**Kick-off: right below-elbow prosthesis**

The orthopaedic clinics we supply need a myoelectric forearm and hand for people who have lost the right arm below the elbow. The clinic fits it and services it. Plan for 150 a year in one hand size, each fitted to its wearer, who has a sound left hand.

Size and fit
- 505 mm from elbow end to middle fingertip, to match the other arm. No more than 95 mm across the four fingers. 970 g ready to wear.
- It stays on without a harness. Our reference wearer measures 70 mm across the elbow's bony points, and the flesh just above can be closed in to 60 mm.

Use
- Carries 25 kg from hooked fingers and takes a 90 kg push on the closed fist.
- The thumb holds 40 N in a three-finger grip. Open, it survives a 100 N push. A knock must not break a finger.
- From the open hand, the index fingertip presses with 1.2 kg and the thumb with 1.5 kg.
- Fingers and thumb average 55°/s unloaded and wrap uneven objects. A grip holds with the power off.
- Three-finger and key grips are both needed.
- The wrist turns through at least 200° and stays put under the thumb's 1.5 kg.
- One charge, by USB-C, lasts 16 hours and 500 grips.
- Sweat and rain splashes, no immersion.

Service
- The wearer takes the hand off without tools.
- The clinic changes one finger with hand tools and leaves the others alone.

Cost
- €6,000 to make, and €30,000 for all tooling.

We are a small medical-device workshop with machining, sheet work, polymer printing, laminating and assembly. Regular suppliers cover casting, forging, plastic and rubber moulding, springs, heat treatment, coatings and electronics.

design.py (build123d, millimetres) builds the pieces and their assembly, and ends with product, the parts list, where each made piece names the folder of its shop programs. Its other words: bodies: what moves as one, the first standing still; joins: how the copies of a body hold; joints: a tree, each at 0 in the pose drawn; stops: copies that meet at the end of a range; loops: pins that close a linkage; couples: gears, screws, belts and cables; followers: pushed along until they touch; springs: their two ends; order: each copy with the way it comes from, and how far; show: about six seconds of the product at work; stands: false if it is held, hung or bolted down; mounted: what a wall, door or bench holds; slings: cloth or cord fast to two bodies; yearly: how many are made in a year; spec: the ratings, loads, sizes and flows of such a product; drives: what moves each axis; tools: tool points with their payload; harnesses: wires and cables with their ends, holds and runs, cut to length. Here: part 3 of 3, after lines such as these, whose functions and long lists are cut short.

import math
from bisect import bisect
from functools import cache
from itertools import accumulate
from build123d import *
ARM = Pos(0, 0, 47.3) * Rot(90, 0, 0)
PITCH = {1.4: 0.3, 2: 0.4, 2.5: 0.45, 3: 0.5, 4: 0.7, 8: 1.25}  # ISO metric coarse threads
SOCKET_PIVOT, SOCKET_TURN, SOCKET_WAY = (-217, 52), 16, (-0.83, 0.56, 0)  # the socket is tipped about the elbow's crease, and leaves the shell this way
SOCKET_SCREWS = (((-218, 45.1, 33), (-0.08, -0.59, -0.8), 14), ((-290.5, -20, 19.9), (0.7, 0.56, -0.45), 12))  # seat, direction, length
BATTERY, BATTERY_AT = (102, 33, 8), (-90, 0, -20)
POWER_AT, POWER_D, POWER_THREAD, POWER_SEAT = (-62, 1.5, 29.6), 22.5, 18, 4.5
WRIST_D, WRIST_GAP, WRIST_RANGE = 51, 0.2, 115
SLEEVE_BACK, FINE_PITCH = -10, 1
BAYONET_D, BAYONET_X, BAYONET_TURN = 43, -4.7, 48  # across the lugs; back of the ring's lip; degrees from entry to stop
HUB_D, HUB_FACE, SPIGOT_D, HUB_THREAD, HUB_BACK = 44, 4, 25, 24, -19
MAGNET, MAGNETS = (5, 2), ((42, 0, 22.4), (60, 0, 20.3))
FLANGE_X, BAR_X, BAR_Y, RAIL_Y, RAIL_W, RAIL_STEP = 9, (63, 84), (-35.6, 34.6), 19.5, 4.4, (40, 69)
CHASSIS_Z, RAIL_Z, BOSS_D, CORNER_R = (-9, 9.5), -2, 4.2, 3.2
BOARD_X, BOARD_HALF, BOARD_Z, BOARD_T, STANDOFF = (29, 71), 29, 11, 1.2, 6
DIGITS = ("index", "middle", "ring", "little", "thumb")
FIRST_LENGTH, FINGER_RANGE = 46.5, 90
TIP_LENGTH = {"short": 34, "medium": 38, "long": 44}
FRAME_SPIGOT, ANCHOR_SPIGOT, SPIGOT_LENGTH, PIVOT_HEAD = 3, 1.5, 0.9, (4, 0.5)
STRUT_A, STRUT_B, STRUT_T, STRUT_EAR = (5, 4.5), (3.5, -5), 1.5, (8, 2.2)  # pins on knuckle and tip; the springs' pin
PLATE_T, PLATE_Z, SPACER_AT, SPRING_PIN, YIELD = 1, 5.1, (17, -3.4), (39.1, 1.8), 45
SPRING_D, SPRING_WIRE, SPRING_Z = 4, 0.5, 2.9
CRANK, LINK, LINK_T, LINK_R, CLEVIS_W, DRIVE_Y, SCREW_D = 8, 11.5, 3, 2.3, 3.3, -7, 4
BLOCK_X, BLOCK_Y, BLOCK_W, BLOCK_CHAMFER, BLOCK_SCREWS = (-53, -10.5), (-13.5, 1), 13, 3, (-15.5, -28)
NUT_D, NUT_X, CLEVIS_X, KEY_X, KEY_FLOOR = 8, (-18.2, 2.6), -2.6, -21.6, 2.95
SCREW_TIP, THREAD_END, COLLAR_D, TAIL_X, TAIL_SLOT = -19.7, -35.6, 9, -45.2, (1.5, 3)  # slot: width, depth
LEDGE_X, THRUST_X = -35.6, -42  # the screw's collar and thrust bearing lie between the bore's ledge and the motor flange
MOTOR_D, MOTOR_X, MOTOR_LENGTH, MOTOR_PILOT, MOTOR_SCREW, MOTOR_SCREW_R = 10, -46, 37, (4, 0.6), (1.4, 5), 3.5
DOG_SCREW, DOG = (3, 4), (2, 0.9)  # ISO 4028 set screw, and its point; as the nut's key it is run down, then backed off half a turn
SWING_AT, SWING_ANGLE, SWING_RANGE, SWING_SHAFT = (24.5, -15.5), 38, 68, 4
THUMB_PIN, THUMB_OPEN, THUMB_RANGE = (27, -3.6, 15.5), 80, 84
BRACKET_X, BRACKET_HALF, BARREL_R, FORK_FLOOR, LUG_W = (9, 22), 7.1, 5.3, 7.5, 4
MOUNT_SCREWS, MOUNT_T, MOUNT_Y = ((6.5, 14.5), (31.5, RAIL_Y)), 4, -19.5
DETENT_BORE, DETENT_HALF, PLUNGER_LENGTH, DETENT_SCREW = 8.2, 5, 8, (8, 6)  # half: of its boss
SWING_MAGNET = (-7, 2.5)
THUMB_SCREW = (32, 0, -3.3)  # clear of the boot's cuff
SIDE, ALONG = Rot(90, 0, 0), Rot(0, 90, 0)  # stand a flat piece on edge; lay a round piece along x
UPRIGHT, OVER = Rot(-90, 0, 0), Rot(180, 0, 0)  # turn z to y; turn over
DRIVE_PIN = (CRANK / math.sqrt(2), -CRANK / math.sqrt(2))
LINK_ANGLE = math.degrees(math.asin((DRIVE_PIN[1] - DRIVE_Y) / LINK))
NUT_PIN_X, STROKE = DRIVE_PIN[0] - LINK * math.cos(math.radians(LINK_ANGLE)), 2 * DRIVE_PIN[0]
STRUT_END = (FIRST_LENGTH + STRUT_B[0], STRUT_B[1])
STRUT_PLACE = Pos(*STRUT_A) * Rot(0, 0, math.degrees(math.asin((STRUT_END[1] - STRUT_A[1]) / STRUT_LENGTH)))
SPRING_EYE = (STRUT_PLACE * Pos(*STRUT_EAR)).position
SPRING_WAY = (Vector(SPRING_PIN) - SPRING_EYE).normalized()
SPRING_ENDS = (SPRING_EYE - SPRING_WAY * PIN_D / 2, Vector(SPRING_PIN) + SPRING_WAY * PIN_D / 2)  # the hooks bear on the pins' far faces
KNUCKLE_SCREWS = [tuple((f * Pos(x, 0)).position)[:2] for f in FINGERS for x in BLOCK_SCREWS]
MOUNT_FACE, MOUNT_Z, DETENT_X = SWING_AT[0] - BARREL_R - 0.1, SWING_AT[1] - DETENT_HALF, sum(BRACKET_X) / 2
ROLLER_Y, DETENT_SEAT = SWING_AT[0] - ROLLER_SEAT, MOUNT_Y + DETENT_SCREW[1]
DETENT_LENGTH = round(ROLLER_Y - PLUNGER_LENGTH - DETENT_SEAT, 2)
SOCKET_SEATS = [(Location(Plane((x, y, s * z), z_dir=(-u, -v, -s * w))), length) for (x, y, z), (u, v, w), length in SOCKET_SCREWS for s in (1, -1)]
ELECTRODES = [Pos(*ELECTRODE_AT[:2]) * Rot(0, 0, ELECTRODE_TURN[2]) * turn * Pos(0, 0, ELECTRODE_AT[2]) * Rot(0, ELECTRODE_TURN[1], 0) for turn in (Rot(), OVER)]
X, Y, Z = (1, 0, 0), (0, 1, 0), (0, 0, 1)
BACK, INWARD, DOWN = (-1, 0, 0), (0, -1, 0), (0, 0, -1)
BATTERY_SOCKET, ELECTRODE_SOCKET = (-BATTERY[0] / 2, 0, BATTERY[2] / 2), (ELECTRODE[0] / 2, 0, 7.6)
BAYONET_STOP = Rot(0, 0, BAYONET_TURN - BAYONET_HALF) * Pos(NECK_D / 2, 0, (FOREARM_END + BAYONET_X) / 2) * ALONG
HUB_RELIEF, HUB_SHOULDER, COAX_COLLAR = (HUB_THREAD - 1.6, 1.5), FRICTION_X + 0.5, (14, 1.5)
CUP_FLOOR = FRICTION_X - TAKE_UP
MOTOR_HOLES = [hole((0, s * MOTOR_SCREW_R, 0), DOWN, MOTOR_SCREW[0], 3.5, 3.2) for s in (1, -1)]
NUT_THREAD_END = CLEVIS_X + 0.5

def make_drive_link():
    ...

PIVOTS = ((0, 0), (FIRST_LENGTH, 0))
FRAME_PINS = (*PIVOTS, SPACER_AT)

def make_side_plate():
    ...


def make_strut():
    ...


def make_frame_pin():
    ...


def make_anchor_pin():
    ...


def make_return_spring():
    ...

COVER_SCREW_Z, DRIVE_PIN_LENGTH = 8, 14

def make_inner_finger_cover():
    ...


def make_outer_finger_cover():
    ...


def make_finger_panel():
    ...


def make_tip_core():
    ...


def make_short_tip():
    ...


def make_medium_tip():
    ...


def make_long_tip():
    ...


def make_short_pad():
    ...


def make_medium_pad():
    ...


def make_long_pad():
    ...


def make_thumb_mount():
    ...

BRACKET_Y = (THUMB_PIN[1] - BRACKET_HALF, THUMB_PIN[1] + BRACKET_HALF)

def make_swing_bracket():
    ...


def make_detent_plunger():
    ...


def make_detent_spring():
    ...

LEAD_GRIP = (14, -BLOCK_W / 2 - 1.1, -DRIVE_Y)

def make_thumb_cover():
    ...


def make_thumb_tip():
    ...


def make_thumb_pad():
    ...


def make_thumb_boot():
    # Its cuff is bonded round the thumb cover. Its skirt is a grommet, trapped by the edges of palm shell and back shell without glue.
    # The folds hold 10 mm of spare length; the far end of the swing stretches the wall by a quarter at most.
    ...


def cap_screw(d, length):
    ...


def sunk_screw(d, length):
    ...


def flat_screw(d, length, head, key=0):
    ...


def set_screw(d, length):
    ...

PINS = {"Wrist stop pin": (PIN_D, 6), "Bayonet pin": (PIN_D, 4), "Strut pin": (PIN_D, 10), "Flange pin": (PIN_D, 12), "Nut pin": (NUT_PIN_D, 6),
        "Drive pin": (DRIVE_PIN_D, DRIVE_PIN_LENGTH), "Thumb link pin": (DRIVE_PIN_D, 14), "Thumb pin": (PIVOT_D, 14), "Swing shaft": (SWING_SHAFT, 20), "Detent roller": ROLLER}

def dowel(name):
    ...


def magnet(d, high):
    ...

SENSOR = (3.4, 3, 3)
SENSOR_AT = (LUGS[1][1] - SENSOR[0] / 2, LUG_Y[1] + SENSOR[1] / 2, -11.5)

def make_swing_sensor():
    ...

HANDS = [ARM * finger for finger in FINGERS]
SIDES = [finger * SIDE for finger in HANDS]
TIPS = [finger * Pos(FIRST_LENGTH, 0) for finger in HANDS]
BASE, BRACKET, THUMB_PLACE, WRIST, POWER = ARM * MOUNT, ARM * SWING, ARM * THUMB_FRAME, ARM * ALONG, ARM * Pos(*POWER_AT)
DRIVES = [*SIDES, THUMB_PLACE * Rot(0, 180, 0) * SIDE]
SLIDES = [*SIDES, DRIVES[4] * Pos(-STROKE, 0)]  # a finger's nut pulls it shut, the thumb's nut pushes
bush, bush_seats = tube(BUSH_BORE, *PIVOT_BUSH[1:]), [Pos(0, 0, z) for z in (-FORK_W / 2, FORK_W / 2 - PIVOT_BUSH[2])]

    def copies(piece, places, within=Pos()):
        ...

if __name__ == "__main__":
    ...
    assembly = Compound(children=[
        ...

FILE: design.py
        *copies(make_drive_link(), SLIDES, Pos(NUT_PIN_X, DRIVE_Y) * Rot(0, 0, LINK_ANGLE)),  # Drive link
        *copies(bush, [drive * seat for drive in DRIVES for seat in bush_seats]),  # Pivot bush
        *copies(dowel("Drive pin"), SIDES, Pos(*DRIVE_PIN)),  # Drive pin
        *copies(make_frame_pin(), [side * Pos(*at) for side in SIDES for at in FRAME_PINS]),  # Frame pin
        *copies(flat_screw(2, 4, PIVOT_HEAD, 1.3), [side * Pos(*at) * turn for side in SIDES for turn in (OVER, Rot()) for at in PIVOTS], Pos(0, 0, PLATE_Z + PLATE_T)),  # Pivot screw
        *copies(make_side_plate(), [side * Pos(0, 0, z) for side in SIDES for z in (-PLATE_Z - PLATE_T, PLATE_Z)]),  # Side plate
        *copies(make_strut(), SIDES, STRUT_PLACE * Pos(0, 0, -STRUT_T / 2)),  # Strut
        *copies(dowel("Strut pin"), [side * Pos(*at) for side in SIDES for at in (STRUT_A, STRUT_END, SPRING_EYE)]),  # Strut pin
        *copies(make_return_spring(), [side * Pos(0, 0, z) for side in SIDES for z in (-SPRING_Z, SPRING_Z)], Location(Plane(SPRING_ENDS[0], z_dir=SPRING_WAY))),  # Return spring
        *copies(make_anchor_pin(), SIDES, Pos(*SPRING_PIN)),  # Anchor pin
        *copies(make_inner_finger_cover(), HANDS),  # Inner finger cover
        *copies(make_outer_finger_cover(), HANDS),  # Outer finger cover
        *copies(sunk_screw(2, 6), [side * Pos(*SPACER_AT) * turn * Pos(0, 0, COVER_SCREW_Z) for side in SIDES for turn in (OVER, Rot())]),  # Finger screw
        *copies(make_finger_panel(), HANDS),  # Finger panel
        *copies(make_tip_core(), TIPS, SIDE),  # Tip core
        *copies(bush, [tip * SIDE * seat for tip in TIPS for seat in bush_seats]),  # Joint bush
        *copies(make_medium_tip(), TIPS[::2]),  # Medium tip
        *copies(make_medium_pad(), TIPS[::2]),  # Medium pad
        TIPS[1] * make_long_tip(),  # Long tip-1
        TIPS[1] * make_long_pad(),  # Long pad-1
        TIPS[3] * make_short_tip(),  # Short tip-1
        TIPS[3] * make_short_pad(),  # Short pad-1
        BASE * make_thumb_mount(),  # Thumb mount-1
        *copies(cap_screw(2.5, 10), [ARM * Pos(x, y, CHASSIS_Z[0] - MOUNT_T) * OVER for x, y in MOUNT_SCREWS]),  # Mount screw
        BRACKET * Pos(DETENT_X, 0) * ALONG * dowel("Swing shaft"),  # Swing shaft-1
        BRACKET * make_swing_bracket(),  # Swing bracket-1
        BASE * Pos(DETENT_X, ROLLER_Y, SWING_AT[1]) * ALONG * dowel("Detent roller"),  # Detent roller-1
        BASE * Pos(DETENT_X, ROLLER_Y, SWING_AT[1]) * UPRIGHT * make_detent_plunger(),  # Detent plunger-1
        BASE * Pos(DETENT_X, DETENT_SEAT - DETENT_SCREW[1], SWING_AT[1]) * SIDE * set_screw(*DETENT_SCREW),  # Detent screw-1
        BASE * Pos(DETENT_X, DETENT_SEAT, SWING_AT[1]) * UPRIGHT * make_detent_spring(),  # Detent spring-1
        BRACKET * Pos(BRACKET_X[1] - 2, *SWING_MAGNET) * ALONG * magnet(3, 2),  # Swing magnet-1
        BASE * Pos(*SENSOR_AT) * make_swing_sensor(),  # Swing sensor-1
        DRIVES[4] * dowel("Thumb pin"),  # Thumb pin-1
        SLIDES[4] * Pos(*DRIVE_PIN) * dowel("Thumb link pin"),  # Thumb link pin-1
        THUMB_PLACE * make_thumb_cover(),  # Thumb cover-1
        THUMB_PLACE * Pos(*THUMB_SCREW) * OVER * sunk_screw(2.5, 6),  # Thumb screw-1
        THUMB_PLACE * make_thumb_tip(),  # Thumb tip-1
        THUMB_PLACE * make_thumb_pad(),  # Thumb pad-1
        THUMB_PLACE * make_thumb_boot(),  # Thumb boot-1
        *copies(sunk_screw(2.5, 8), [ARM * Pos(x, y, CHASSIS_Z[1]) for x, y in KNUCKLE_SCREWS]),  # Knuckle screw
    ])


# ---------------------------------------------------------------- product
def at(frame, *point):
    return list((frame * Pos(*point)).position)


def move(frame, *by):
    return list((frame * Pos(*by)).position - frame.position)


def way(frame, direction):
    return list(Vector(move(frame, *direction)).normalized())


def thread(male, d, start, end, pitch=None, y=0):
    return {"male": male, "d": d, "pitch": pitch or PITCH[d], "from": [0, y, start], "to": [0, y, end]}


def put(names, frame=None, direction=None, travel=20):
    step = {"put": [names] if isinstance(names, str) else list(names)}
    return {**step, "from": way(frame, direction), "travel": travel} if frame else step


def group(name, *steps):
    return {"group": name, "steps": list(steps)}


def numbered(name, *numbers):
    return [f"{name}-{n}" for n in numbers]


MATT, GLOSS, SOFT, BRIGHT = "#22252a plastic", "#0a0b0d gloss paint", "#26292d rubber", "aluminium"
MADE = {
    ("PA12", GLOSS): ("Forearm shell", "Inner socket"),
    ("PA12", MATT): ("Back shell", "Back panel", "Wrist cap", "Knuckle cover", "Palm shell", "Inner finger cover", "Outer finger cover", "Finger panel",
                     "Short tip", "Medium tip", "Long tip", "Thumb cover", "Thumb tip", "Electrode cap"),
    ("foam", SOFT): ("Outer condyle pad", "Inner condyle pad"),
    ("silicone", SOFT): ("Short pad", "Medium pad", "Long pad", "Thumb pad"),
    ("rubber CR", SOFT): ("Palm pad", "Thumb boot"),
    ("rubber EPDM", SOFT): ("Electrode seal",),
    ("aluminium 7075-T6", BRIGHT): ("Knuckle", "Thumb body", "Tip core"),
    ("aluminium 7075-T6", "dark grey anodised aluminium"): ("Chassis", "Thumb mount", "Wrist hub"),
    ("aluminium 6061-T6", BRIGHT): ("Wrist ring", "Wrist sleeve"),
    ("stainless steel 303", "stainless steel"): ("Lead screw", "Thumb lead screw", "Frame pin", "Anchor pin", "Wrist nut"),
    ("stainless steel 420", "stainless steel"): ("Swing bracket",),
    ("stainless spring steel 301", "blackened steel"): ("Side plate", "Strut"),
    ("stainless steel 304", "stainless steel"): ("Return spring", "Detent spring"),
    ("phosphor bronze", "bronze"): ("Drive link", "Drive nut", "Motor flange", "Friction bush", "Friction washer", "Detent plunger"),
    ("FR4", "green plastic"): ("Control board", "Wrist board"),
}
GEARMOTOR = "coreless DC gear motor 10 x 37, 6 V 1 A, 4.6 mNm at stall, with 25:1 planetary gearhead and encoder"
POWER_UNIT = "prosthetic power switch 8.4 V 6 A with lit button, 5 A quick fuse and USB-C charger for two cells, M18x1"
THRUST_UNIT = "grooved thrust ball bearing 4x10x4, 760 N dynamic, 720 N static"

BOUGHT = {
    "Upper socket screw": f"ISO7380 M4x{SOCKET_SCREWS[0][2]}", "Lower socket screw": f"ISO7380 M4x{SOCKET_SCREWS[1][2]}", "Socket insert": "INSERT M4x4",
    "Plug screw": "ISO10642 M2.5x6", "Chassis screw": "ISO4762 M3x10", "Palm screw": "ISO4762 M2x10", "Mount screw": "ISO4762 M2.5x10", "Cover insert": "INSERT M2x4",
    "Back screw": "ISO10642 M2x6", "Finger screw": "ISO10642 M2x6", "Thumb screw": "ISO10642 M2.5x6", "Knuckle screw": "ISO10642 M2.5x8",
    "Cap insert": "INSERT M2x4", "Cap screw": "ISO10642 M2x6", "Panel magnet": f"MAGNET {MAGNET[0]}x{MAGNET[1]}", "Swing magnet": "MAGNET 3x2", "Detent screw": "ISO4026 M{}x{}".format(*DETENT_SCREW),
}
UNITS = {  # name as sold, material, finish, grams
    "Gearmotor": (GEARMOTOR, "steel", "steel", 17), "Motor shaft": (GEARMOTOR, "steel", "steel", 0.2),
    **{name: (f"hardened stainless dowel pin ISO 8734 {d} m6 x {length}", "hardened stainless steel", "steel", round(0.006 * d * d * length, 2)) for name, (d, length) in PINS.items()},
    "Thumb pin": ("hardened and ground stainless pin 4 g6 x 14", "hardened stainless steel", "steel", 1.35),
    "Key screw": ("dog-point set screw ISO 4028 M3x4, 45H, with thread-locking patch", "steel", "blackened steel", 0.15),
    "Motor screw": ("socket cap screw DIN 912 M1.4x5", "steel", "blackened steel", 0.1),
    "Pivot screw": ("ultra-low-head screw M2x4, head 4 x 0.5, with thread-locking patch", "steel", "blackened steel", 0.13),
    "Nut lock screw": ("brass-tipped set screw M3x4", "steel", "blackened steel", 0.2),
    "Wrist lock screw": ("knurled thumb screw DIN 653 M3x10, with nylon locking patch", "stainless steel", "blackened steel", 2.6),
    "Thrust bearing inner ring": (THRUST_UNIT, "bearing steel", "steel", 0.8), "Thrust bearing outer ring": (THRUST_UNIT, "bearing steel", "steel", 0.5),
    "Thrust washer": ("sintered bronze thrust washer 4.2x10x1", "sintered bronze", "bronze", 0.45),
    **dict.fromkeys(("Pivot bush", "Joint bush"), ("PTFE-lined wrapped bronze bush ISO 3547 4x5.5x4", "bronze", "bronze", 0.33)),
    "Electrode": ("myoelectric skin electrode 27 x 18 x 10, 5 to 19 V, adjustable gain", "plastic", "grey plastic", 4.4),
    "Battery": ("lithium-ion battery pack 7.2 V 1150 mAh, 6 A, with protection circuit and thermistor", "plastic", "white plastic", 55),
    "Power switch": (POWER_UNIT, "plastic", MATT, 7), "Power button": (POWER_UNIT, "PC", "#12e896 plastic", 0.3), "Charging socket": (POWER_UNIT, "stainless steel", "steel", 0.7),
    "Switch nut": ("panel nut M18x1", "PA6", "black plastic", 0.5),
    "Coaxial plug": ("four-pole coaxial wrist plug (slip ring) 8.4 V 5 A, with solder tails", "plastic", "black plastic", 8),
    "Coaxial socket": ("four-pole coaxial wrist bushing (slip ring) 8.4 V 5 A", "plastic", "black plastic", 4),
    "Wave spring": ("nested stainless wave spring washer 27 x 31, five turns, 3.6 free, 410 N at 2.5", "stainless spring steel 301", "steel", 2.9),
    "Board standoff": ("hexagon standoff M2 x 6, male and female", "brass", "brass", 0.5),
    "Swing sensor": ("potted Hall switch 3.3 V, on at 10 mT, off at 7, with leads", "plastic", "black plastic", 0.2),
}
THREADS = {
    **dict.fromkeys(("Lead screw", "Thumb lead screw"), [thread(True, SCREW_D, SCREW_TIP, THREAD_END)]), "Drive nut": [thread(False, SCREW_D, NUT_X[0], NUT_THREAD_END)],
    "Gearmotor": [thread(False, h["d"], 0, -h["thread"], y=h["at"][1]) for h in MOTOR_HOLES], "Motor screw": [thread(True, MOTOR_SCREW[0], 0, -MOTOR_SCREW[1])],
    "Pivot screw": [thread(True, 2, 0, -4)], "Nut lock screw": [thread(True, 3, 0, -4)], "Wrist lock screw": [thread(True, 3, 0, -10)],
    "Wrist hub": [thread(True, HUB_THREAD, HUB_BACK, HUB_SHOULDER - HUB_RELIEF[1], FINE_PITCH)], "Wrist nut": [thread(False, HUB_THREAD, CUP_FLOOR, HUB_BACK, FINE_PITCH)],
    "Power switch": [thread(True, POWER_THREAD, 0, -17, FINE_PITCH)], "Switch nut": [thread(False, POWER_THREAD, 0, -3, FINE_PITCH)],
    "Key screw": [thread(True, DOG_SCREW[0], 0, DOG_SCREW[1] - DOG[1])],
    "Board standoff": [thread(True, 2, 0, -5), thread(False, 2, STANDOFF, STANDOFF - 4.5)],
}
pieces = {name: {"folder": name.lower().replace(" ", "_"), "material": material, "finish": finish} for (material, finish), names in MADE.items() for name in names}
pieces |= {name: {"bought": sold} for name, sold in BOUGHT.items()}
pieces |= {name: dict(zip(("bought", "material", "finish", "grams"), unit)) for name, unit in UNITS.items()}
for name in ("Upper socket screw", "Lower socket screw"):
    pieces[name] |= {"material": "stainless steel", "finish": "stainless steel"}
for name, threads in THREADS.items():
    pieces[name]["threads"] = threads

bodies = {"forearm": ["Forearm shell-1"],
          "hand": [*(f"{name}-1" for name in ("Wrist hub", "Wrist nut", "Nut lock screw", "Wrist stop pin", "Coaxial socket", "Chassis", "Control board", "Back shell", "Back panel", "Wrist cap",
                                              "Knuckle cover", "Palm shell", "Palm pad", "Thumb mount", "Swing shaft", "Detent spring", "Detent screw", "Swing sensor")),
                   *(f"{name}-{n + 1}" for name, count in (("Chassis screw", 4), ("Board standoff", 4), ("Back screw", 4), ("Panel magnet", 4), ("Cover insert", 2),
                                                           ("Palm screw", 3), ("Mount screw", 2), ("Knuckle screw", 8)) for n in range(count))],
          "thumb bracket": ["Swing bracket-1", "Swing magnet-1", "Thumb pin-1", "Thumb boot-1"], "detent": ["Detent plunger-1", "Detent roller-1"],
          "thumb": ["Thrust washer-1", "Thumb cover-1", "Thumb screw-1", "Thumb tip-1", "Thumb pad-1"]}
# Screws in metal take low-strength threadlocker. Lead screws, nuts, thrust bearings, motor flanges, the pins of links and struts, the detent,
# the bayonet, and the wrist's journal and both its friction faces are greased; the plugs in the forearm take silicone grease.
joins = [["Wrist ring-1", "Forearm shell-1", "glue"], ["Battery-1", "Forearm shell-1", "glue"], ["Friction bush-1", "Wrist sleeve-1", "press"],
         ["Wrist stop pin-1", "Wrist hub-1", "press"], ["Coaxial socket-1", "Wrist hub-1", "glue"], ["Wrist cap-1", "Back shell-1", "glue"], ["Palm pad-1", "Palm shell-1", "glue"],
         ["Swing shaft-1", "Thumb mount-1", "press"], ["Swing sensor-1", "Thumb mount-1", "glue"], ["Swing magnet-1", "Swing bracket-1", "glue"],
         ["Thumb pin-1", "Swing bracket-1", "press"], ["Thumb tip-1", "Thumb cover-1", "glue"], ["Thumb pad-1", "Thumb tip-1", "overmould"],
         ["Thumb boot-1", "Thumb cover-1", "glue"], ["Thumb boot-1", "Palm shell-1", "snap"], ["Thumb boot-1", "Back shell-1", "snap"],
         ["Bayonet pin-1", "Wrist sleeve-1", "press"], ["Wrist board-1", "Coaxial plug-1", "solder"],
         ["Outer condyle pad-1", "Inner socket-1", "glue"], ["Inner condyle pad-1", "Inner socket-1", "glue"],
         *([f"{name} insert-{n}", "Inner socket-1", "press"] for name in ("Socket", "Cap") for n in (1, 2, 3, 4))]
for n in (1, 2):
    joins += [[f"Electrode seal-{n}", "Inner socket-1", "glue"], [f"Cover insert-{n}", "Knuckle cover-1", "press"], [f"Panel magnet-{n}", "Back shell-1", "glue"],
              [f"Panel magnet-{n + 2}", "Back panel-1", "glue"], [f"Panel magnet-{n + 2}", f"Panel magnet-{n}", "magnet"]]


def hinge(name, on, moves, frame, point, axis, **more):
    return {"name": name, "type": "hinge", "on": on, "moves": moves, "at": at(frame, *point), "axis": way(frame, axis), **more}


# Wrist: the wave spring's 410 N bears on a 20 degree cone of 16.1 mm radius and on a flat washer of 14.1. Greased, at a friction of 0.10 to 0.12,
# they hold 2.5 to 3 N m, set by the nut; the open thumb's rated load gives 1.8.
# Thumb swing: 115 N on the roller, on a 49 degree flank, holds 0.73 N m without friction and about 1 with it, set by the screw;
# the rated load across the opposed thumb gives 0.63, and 11 N beside the open thumb's pad clicks it over. The roller presses the crest with 1.1 GPa.
joints = [hinge("wrist", "forearm", "hand", ARM, (0, 0), X, range=[-WRIST_RANGE, WRIST_RANGE], holds_by=["Friction bush-1", "Wrist nut-1"]),
          hinge("thumb swing", "hand", "thumb bracket", BRACKET, (DETENT_X, 0), BACK, range=[0, SWING_RANGE], holds_by=["Detent roller-1", "Swing bracket-1"]),
          hinge("detent", "hand", "detent", BASE, (DETENT_X, ROLLER_Y - PLUNGER_LENGTH / 2, SWING_AT[1]), Y, type="slide", range=[-1.95, 0.1])]
stops = [*({"joint": "wrist", "at": a, "between": ["Wrist stop pin-1", "Wrist sleeve-1"]} for a in (-WRIST_RANGE, WRIST_RANGE)),
         *({"joint": "thumb swing", "at": a, "between": ["Swing bracket-1", "Thumb mount-1"]} for a in (0, SWING_RANGE))]
springs = [{"copy": "Detent spring-1", "from": ["hand", at(BASE, DETENT_X, DETENT_SEAT, SWING_AT[1])], "to": ["detent", at(BASE, DETENT_X, DETENT_SEAT + DETENT_LENGTH, SWING_AT[1])]}]
loops, couples, drives, modules = [], [], [], []
TIP_NAMES = (("Medium", 1), ("Long", 1), ("Medium", 2), ("Short", 1))

# Each drive: 0.95 A gives 4.4 mNm, x 25 x 0.8 = 88 N mm at the screw; M4 x 0.7 at 31% gives 240 N, and 1.9 N m on the 8 mm crank at
# mid-travel (1.5 open, 1.2 shut): 12 N at an open fingertip and 20 at a half-bent one, 40 N in the tripod grip, 15 N at the open thumb.
# 15000 rpm at 7.2 V moves the unloaded nut 7 mm/s: 1.1 s for the 60 degrees of a power grip, 1.6 s for a fist.
# The screw's 3.6 degree lead locks itself, and holds a grip without current. The hook grip puts up to 490 N on each finger's thrust bearing,
# and the tripod grip 420 N on the thumb's; the pivot bushes then bear 18 MPa. Twice the hook load bends a drive pin to 320 MPa.
for n, (digit, side, slide) in enumerate(zip(DIGITS, DRIVES, SLIDES), 1):
    def my(*names):
        return [f"{name}-{n}" for name in names] if len(names) > 1 else f"{names[0]}-{n}"

    def pair(name):
        return numbered(name, 2 * n - 1, 2 * n)

    is_thumb = digit == "thumb"
    block, spindle, link_pin = ("Thumb body-1", "Thumb lead screw-1", "Thumb link pin-1") if is_thumb else my("Knuckle", "Lead screw", "Drive pin")
    case, crank = ("thumb", "thumb bracket") if is_thumb else ("hand", digit)
    screw, nut, link, tip, strut = (f"{digit} {part}" for part in ("screw", "nut", "link", "tip", "strut"))
    pivots, cross_pins, thrust = pair("Pivot bush"), pair("Flange pin"), my("Thrust bearing inner ring", "Thrust bearing outer ring")
    bodies[case] += [block, *my("Gearmotor", "Motor flange", "Key screw"), thrust[1], *pair("Motor screw"), *cross_pins, *pivots]
    bodies |= {screw: [spindle, my("Motor shaft"), thrust[0]], nut: my("Drive nut", "Nut pin"), link: [my("Drive link"), link_pin]}
    joins += [[a, b, "press"] for a, b in (my("Nut pin", "Drive nut"), (link_pin, my("Drive link")), *((p, block) for p in pivots + cross_pins))]
    joints += [hinge(digit, crank, case, side, (0, 0), DOWN, range=[0, THUMB_RANGE]) if is_thumb else hinge(digit, case, crank, side, (0, 0), DOWN, range=[0, FINGER_RANGE]),
               hinge(nut, case, nut, side, (KEY_X, DRIVE_Y), X if is_thumb else BACK, type="slide", range=[0, round(STROKE, 2)]),
               hinge(link, nut, link, slide, (NUT_PIN_X, DRIVE_Y), DOWN), hinge(screw, case, screw, side, (THRUST_X + 2, DRIVE_Y), X)]
    loops.append({"between": [link, crank], "at": at(slide, *DRIVE_PIN), "axis": way(side, Z)})
    couples.append({"follows": screw, "drive": nut, "ratio": (-360 if is_thumb else 360) / PITCH[SCREW_D], "between": [spindle, my("Drive nut")]})
    drives.append({"joint": digit, "by": my("Gearmotor", "Motor shaft"), "rated": 0.7, "peak": 1.9, "speed": 55})
    stack = (thrust, spindle, "Thrust washer-1") if is_thumb else (spindle, thrust)
    steps = [put(block),
             group(f"{digit} drive", put(my("Gearmotor", "Motor shaft")), put(my("Motor flange"), side, X), put(pair("Motor screw"), side, X),
                   *(put(part, side, X, 30) for part in stack), put(my("Drive nut"), side, X)),
             put(f"@{digit} drive", side, BACK, 60), put([*cross_pins, my("Key screw")], side, Y),
             {"put": [my("Drive link")], "path": [move(side, 0, -1.37), move(side, 20, 0)]} if is_thumb else put(my("Drive link"), side, INWARD), put(my("Nut pin"), side, Z),
             put(pivots[0], side, DOWN), put(pivots[1], side, Z)]
    if is_thumb:
        stops.append({"joint": digit, "at": 0, "between": [block, "Swing bracket-1"]})
        steps += [put("Swing bracket-1", side, X, 30), put(["Thumb pin-1", link_pin], side, Z), put("Swing magnet-1", BRACKET, X, 4),
                  group("thumb mount", put("Thumb mount-1"), *(put(name, BASE, Y, 45) for name in ("Swing sensor-1", "Detent spring-1", "Detent plunger-1", "Detent roller-1"))),
                  put("@thumb mount", BASE, INWARD, 30), put("Swing shaft-1", BASE, BACK, 30), put("Detent screw-1", BASE, INWARD)]
    else:
        size, copy = TIP_NAMES[n - 1]
        shell, pad = f"{size} tip-{copy}", f"{size} pad-{copy}"
        plates, coils, bushes, screws = pair("Side plate"), pair("Return spring"), pair("Joint bush"), pair("Finger screw")
        pins = numbered("Strut pin", 3 * n - 2, 3 * n - 1, 3 * n)
        through = [*numbered("Frame pin", 3 * n - 2, 3 * n - 1, 3 * n), my("Anchor pin")]
        ends = numbered("Pivot screw", *range(4 * n - 3, 4 * n + 1))
        bodies["hand"].append(pins[0])
        bodies[digit] = [*plates, *through, *ends, *screws, *coils, *my("Inner finger cover", "Outer finger cover", "Finger panel")]
        bodies |= {tip: [my("Tip core"), shell, pad, pins[1], *bushes], strut: [my("Strut"), pins[2]]}
        joins += [[pins[0], block, "press"], *([p, my("Tip core"), "press"] for p in (pins[1], *bushes)),
                  [pins[2], my("Strut"), "press"], [shell, my("Tip core"), "glue"], [pad, shell, "overmould"], [*my("Finger panel", "Inner finger cover"), "glue"]]
        joints += [hinge(tip, digit, tip, side, (FIRST_LENGTH, 0), DOWN), hinge(strut, "hand", strut, side, STRUT_A, DOWN)]
        loops.append({"between": [strut, tip], "at": at(side, *STRUT_END), "axis": way(side, Z)})
        stops += [{"joint": digit, "at": angle, "between": [plates[0], block]} for angle in (0, FINGER_RANGE)]
        for coil, z in zip(coils, (-SPRING_Z, SPRING_Z)):
            springs.append({"copy": coil, "from": [strut, at(side * Pos(0, 0, z), *SPRING_ENDS[0])], "to": [digit, at(side * Pos(0, 0, z), *SPRING_ENDS[1])]})
        steps += [put(link_pin, side, Z), put(my("Strut"), side, X), put(pins[::2], side, Z),
                  group(tip, put(shell), put(pad, side, INWARD), put(my("Tip core"), side, BACK), put(bushes[0], side, DOWN), put(bushes[1], side, Z)),
                  put(f"@{tip}", side, Y), put(pins[1], side, Z),
                  group(f"{digit} frame", put(plates[0]), put(through, side, Z), put(ends[:2], side, DOWN)), put(f"@{digit} frame", side, DOWN),
                  put(plates[1], side, Z), put(ends[2:], side, Z), put(coils, side, Y),
                  put(my("Inner finger cover"), side, DOWN), put(screws[0], side, DOWN), put(my("Outer finger cover"), side, Z), put(screws[1], side, Z),
                  put(my("Finger panel"), side, Y)]
    modules.append(group(digit, *steps))

hand = group(
    "hand", put("Wrist hub-1"), put("Wrist stop pin-1", ARM, X), put("Coaxial socket-1", ARM, X, 25), put("Friction washer-1", ARM, BACK), put("Wave spring-1", ARM, BACK),
    group("sleeve", put("Wrist sleeve-1"), put("Friction bush-1", ARM, BACK), put("Bayonet pin-1", WRIST * BAYONET_STOP, Z)),
    put("@sleeve", ARM, BACK), put("Wrist nut-1", ARM, BACK), put("Nut lock screw-1", WRIST, Y),
    put("Chassis-1", ARM, X), put(numbered("Chassis screw", 1, 2, 3, 4), ARM, X),
    *(step for n in range(4) for step in (modules[n], put(f"@{DIGITS[n]}", ARM, DOWN, 60), put(numbered("Knuckle screw", 2 * n + 1, 2 * n + 2), ARM, Z))),
    modules[4], put("@thumb", ARM, DOWN, 40), put(numbered("Mount screw", 1, 2), ARM, DOWN),
    put("Control board-1", ARM, Z), put(numbered("Board standoff", 1, 2, 3, 4), ARM, Z),
    group("thumb shell", put("Thumb tip-1"), put("Thumb pad-1", THUMB_PLACE, (1, 0, -2), 30), put("Thumb cover-1", THUMB_PLACE, BACK)),
    put("@thumb shell", THUMB_PLACE, X, 80), put("Thumb screw-1", THUMB_PLACE, DOWN),
    group("knuckle cover", put("Knuckle cover-1"), put(numbered("Cover insert", 1, 2), ARM, DOWN)), put("@knuckle cover", ARM, Z, 30),
    {"put": ["Palm shell-1"], "path": [[0, 28, 0], [0, 0, -90]]}, put(numbered("Palm screw", 1, 2, 3), ARM, DOWN, 35), put("Palm pad-1", ARM, (0, -1, -2), 30),
    group("back shell", put("Back shell-1"), put(["Wrist cap-1", *numbered("Panel magnet", 1, 2)], ARM, Z)), put("@back shell", ARM, Z, 30),
    put(numbered("Back screw", 1, 2, 3, 4), ARM, Z),
    group("back panel", put("Back panel-1"), put(numbered("Panel magnet", 3, 4), ARM, DOWN)), put("@back panel", ARM, Z),
    put("Thumb boot-1", THUMB_PLACE, X, 135))
socket_steps = [[put(f"{name}-{n}", ARM * seat, Z, 25) for (name, n), (seat, _) in zip(names, SOCKET_SEATS)] for names in
                ([("Socket insert", n) for n in (1, 2, 3, 4)], [(f"{place} socket screw", n) for place in ("Upper", "Lower") for n in (1, 2)])]
order = [put("Forearm shell-1"), {"put": ["Battery-1"], "path": [[0, -16, 0], [150, 0, 0]]},
         put(["Power switch-1", "Power button-1", "Charging socket-1"], ARM, Z, 25), put("Switch nut-1", ARM, DOWN, 15),
         group("socket", put("Inner socket-1"), *socket_steps[0],
               put("Outer condyle pad-1", ARM, DOWN, 12), put("Inner condyle pad-1", ARM, Z, 12),
               *(put(names, ARM * place, Z) for n, place in enumerate(ELECTRODES, 1) for names in
                 (numbered("Cap insert", 2 * n - 1, 2 * n), f"Electrode-{n}", f"Electrode seal-{n}", f"Electrode cap-{n}", numbered("Cap screw", 2 * n - 1, 2 * n)))),
         put("Wrist ring-1", ARM, X, 30), group("plug", put("Coaxial plug-1"), put("Wrist board-1", ARM, BACK)), put("@plug", ARM, X, 45),
         put(numbered("Plug screw", 1, 2), ARM, X, 30),
         put("@socket", ARM, SOCKET_WAY, 140) | {"turn": {"at": at(ARM, *SOCKET_PIVOT), "axis": way(ARM, DOWN), "angle": SOCKET_TURN}}, *socket_steps[1],
         hand, put("@hand", ARM, X, 25) | {"turn": {"at": at(ARM, 0, 0), "axis": way(ARM, X), "angle": BAYONET_TURN}}, put("Wrist lock screw-1", ARM, DOWN)]

# Rails: VBAT, 7.2 V from the pack through the power switch and its 5 A quick fuse; 1.5 A with all five motors running, and 4.8 A for the 50 ms
# in which all five start or squeeze (pack and switch 6 A, wires and slip ring 5 A, XT30 15 A, VH 10 A, EH 2 x 3 A). The power switch cuts VBAT, and is the stop button.
# OPEN_V+ and CLOSE_V+, 2 mA each: VBAT through a 50 mA resettable fuse on the wrist board, for the electrodes' thin cables.
# +3V3, 10 mA at rest and 90 in motion, from the control board's regulator; of this ENC_3V3, 50 mA for the encoders, which Q1 switches on only while a motor turns.
# 16 hours at 16 mA in all and 500 grips of 1.2 mAh take 860 of the pack's 1150 mAh.
# Index and middle motors: U2, by J2 and J3. Ring and little: U3, by J4 and J5. Thumb: U4, by J6. Each is limited to 0.95 A and cut off 50 ms after it stalls; the
# same lead takes its encoder to U1. Swing sensor: U1, by J7. Electrodes: U1, through the coaxial pair and J1; their gain is trimmed by radio. There are no brakes.
MOTOR_LEAD = (("{}_M1", "red", 0.3), ("{}_M2", "orange", 0.3), ("ENC_3V3", "yellow", 0.01), ("GND", "black", 0.01), ("{}_A", "blue", 0.001), ("{}_B", "white", 0.001))
WRIST_LEAD = (*[("VBAT", "red", 0.8)] * 2, *[("GND", "black", 0.8)] * 2, ("EMG_OPEN", "white", 0.001), ("EMG_CLOSE", "blue", 0.001))
SENSOR_LEAD = (("+3V3", "yellow", 0.005), ("GND", "black", 0.005), ("SWING", "green", 0.001))


def end(copy, by, frame, point, out, row, **more):
    return {"on": copy, "by": by, "at": at(frame, *point), "out": way(frame, out), "row": way(frame, row), **more}


def tied(copy, frame, point, along):
    return {"tie": copy, "at": at(frame, *point), "along": way(frame, along)}


def taped(copy, frame, point, along):
    return {"by": "tape", "on": copy, "at": at(frame, *point), "along": way(frame, along)}


def socket(ref):
    return {"board": "Control board-1", "ref": ref, "keyed": "a numbered sleeve on each lead; the sockets lie in the order of the digits"}


def lead(cores, size, start, finish, digit=""):
    return [[net.format(digit.upper()), f"{start}.{pin}", f"{finish}.{pin}", size.format(colour), amps] for pin, (net, colour, amps) in enumerate(cores, 1)]


MOTOR_END = MOTOR_X - MOTOR_LENGTH + 1.5
SUPPLY_LEAD = (("VBAT", "red", 1.6), ("GND", "black", 1.6))
ELECTRODE_LOOP = ((-140, -24), (-110, -24), (-92, -4), (-112, 20), (-138, 2), (-118, -20), (-80, -16))
harnesses = [
    # The pack's plug faces the elbow, and its lead lets it slide to the shell's mouth before it is unplugged.
    {"name": "Battery lead", "after": "Switch nut-1",
     "ends": {"pack": end("Battery-1", "XT30", ARM * Pos(*BATTERY_AT), BATTERY_SOCKET, BACK, Y),
              "switch": end("Power switch-1", "lead", POWER, (-5, 0, -17), DOWN, Y, pitch=1.8)},
     "runs": [{"via": ["pack", 190, at(ARM, -150, 24, -8), at(ARM, -110, 28, 8), at(ARM, -85, 12, 2), "switch"], "cover": "twisted"}],
     "wires": lead((SUPPLY_LEAD[1], ("PACK+", "red", 1.6)), "AWG22 {} silicone", "pack", "switch")},
    {"name": "Supply lead", "after": "Wrist ring-1",
     "ends": {"switch": end("Power switch-1", "lead", POWER, (2, 0, -17), DOWN, Y, pitch=1.8), "wrist": {"board": "Wrist board-1", "ref": "J1"}},
     "runs": [{"via": ["switch", 75, at(ARM, -62, 18, -3), "wrist"], "cover": "twisted"}], "wires": lead(SUPPLY_LEAD, "AWG22 {} silicone", "switch", "wrist")},
    # The electrode cables lie in a loop in the shell, so that the socket comes right out before they are unplugged at the electrodes.
    *({"name": f"{signal.title()} electrode cable", "after": f"Electrode seal-{n}",
       "ends": {"electrode": end(f"Electrode-{n}", "JST SH 3", ARM * place, ELECTRODE_SOCKET, X, Y),
                "wrist": {"board": "Wrist board-1", "ref": f"J{n + 1}", "keyed": "marked 1 and 2; the controller can swap them"}},
       "holds": {"socket": taped("Inner socket-1", ARM, (-172, -14, -19 * s), (1, -0.3, 0.9 * s))},
       "runs": [["electrode", 26.5, "socket", 300, *(at(ARM, x, y, 8 - 6 * s) for x, y in ELECTRODE_LOOP), "wrist"]],
       "cables": [{"kind": "3x0.05 screened cable", "d": 1.8, "from": "electrode", "to": "wrist",
                   "cores": [[f"{signal}_V+", "1", "1", "red", 0.002], ["GND", "2", "2", "black", 0.002], [f"EMG_{signal}", "3", "3", "white", 0.001]]}]}
      for n, place, s, signal in zip((1, 2), ELECTRODES, (-1, 1), ("OPEN", "CLOSE"))),
    {"name": "Wrist lead", "after": "Board standoff-1", "ends": {"wrist": end("Coaxial socket-1", "lead", ARM, (FLANGE_X, 0, 0), X, Y, pitch=1.25), "board": socket("J1")},
     "runs": [["wrist", 28, "board"]], "wires": lead(WRIST_LEAD, "AWG24 {} PTFE", "wrist", "board")},
    *({"name": f"{digit.title()} lead", "after": "Board standoff-1",
       "ends": {"motor": end(f"Gearmotor-{n}", "lead", side, (MOTOR_END, DRIVE_Y + MOTOR_D / 2 - 0.2), (1, 2, 0), Z, pitch=0.75), "board": socket(f"J{n + 1}")},
       "runs": [["motor", 22, "board"]], "wires": lead(MOTOR_LEAD, "AWG30 {} flex", "motor", "board", digit)}
      for n, (digit, side) in enumerate(zip(DIGITS, SIDES), 1)),
    {"name": "Thumb lead", "after": "Board standoff-1",
     "ends": {"motor": end("Gearmotor-5", "lead", THUMB_PLACE, (-MOTOR_END - 1.5, -MOTOR_D / 2 - 1.3, 0.7 - DRIVE_Y), BACK, Z, pitch=0.5), "board": socket("J6")},
     "holds": {"body": {"by": "Thumb cover-1", "at": at(THUMB_PLACE, *LEAD_GRIP), "along": way(THUMB_PLACE, BACK), "after": "@thumb shell"},
               "bracket": tied("Swing bracket-1", BRACKET, (BRACKET_X[1] - 3, BRACKET_Y[0] - 1.2, 8.5), DOWN),
               "palm": tied("Gearmotor-1", HANDS[0], (-61, MOTOR_D / 2 + 0.3, DRIVE_Y - 3.2), X)},
     "runs": [["motor", 70, "body", 32, at(BRACKET, 27, BRACKET_Y[0] - 1.4, 20), "bracket", 31, at(ARM, 27, 37.5, -8), "palm", 29, at(ARM, 41, 35.5, 3), "board"]], "wires": lead(MOTOR_LEAD, "AWG30 {} flex", "motor", "board", "thumb")},
    {"name": "Swing sensor lead", "after": "Board standoff-1",
     "ends": {"sensor": end("Swing sensor-1", "lead", BASE * Pos(*SENSOR_AT), (SENSOR[0] / 2, 0, 0), X, Y, pitch=0.75), "board": socket("J7")},
     "holds": {"palm": taped("Knuckle-1", HANDS[0], (-44, 0, BLOCK_Y[1] + 0.9), X)},
     "runs": [["sensor", 38, at(ARM, 33, 23, -6), at(ARM, 38, 23.5, 2), "palm", 21, "board"]], "wires": lead(SENSOR_LEAD, "AWG30 {} flex", "sensor", "board")},
]

KEY_GRIP = {**dict.fromkeys(DIGITS[:4], 70), "thumb": 81}
TRIPOD_GRIP = {"index": 43, "middle": 42, "ring": 85, "little": 85, "thumb": 60}
product = {
    "name": "Myoelectric prosthetic forearm and hand", "yearly": 150,
    "pieces": pieces, "bodies": bodies, "joins": joins, "joints": joints, "stops": stops, "loops": loops, "couples": couples, "springs": springs, "drives": drives,
    "followers": [{"joint": "detent", "between": ["Detent roller-1", "Swing bracket-1"], "toward": 1}],
    "slings": [["Thumb boot-1", "hand", "thumb"]],
    "harnesses": harnesses, "order": order,
    # What fingertip and thumb press under power; heavier loads hang on the self-locking screws, and stand under "loads"
    "tools": [{"on": "Medium pad-1", "at": at(TIPS[0], TIP_LENGTH["medium"] - 8, 0, -12), "payload_kg": 1.2},
              {"on": "Thumb pad-1", "at": at(THUMB_PLACE, 80, 0, -1.5), "payload_kg": 1.5}],
    "show": [{"move": KEY_GRIP, "seconds": 1.5}, {"move": {**dict.fromkeys(DIGITS, 0), "wrist": -80}, "seconds": 1.5},
             {"move": {"thumb swing": SWING_RANGE}, "seconds": 0.5}, {"move": TRIPOD_GRIP, "seconds": 1.6},
             {"move": dict.fromkeys((*DIGITS, "wrist", "thumb swing"), 0), "seconds": 1.6}],
    "stands": False, "mounted": ["Inner socket-1"],
    "spec": {"grams": 970, "volts": 7.2, "size": [505, None, None],
             # 25 kg in the hook grip: 61 N on each of the four like fingers, 40 from its knuckle, and all of it on the wrist.
             # A 90 kg push shared by four knuckles; the tripod grip's 40 N on the thumb.
             "loads": [{"on": "Chassis-1", "newtons": 245, "way": [1, 0, 0]}, {"on": "Knuckle-2", "newtons": 220, "way": [-1, 0, 0]},
                       {"joint": "middle", "newton_metres": 2.45}, {"joint": "thumb", "newton_metres": 3.2}]},
}
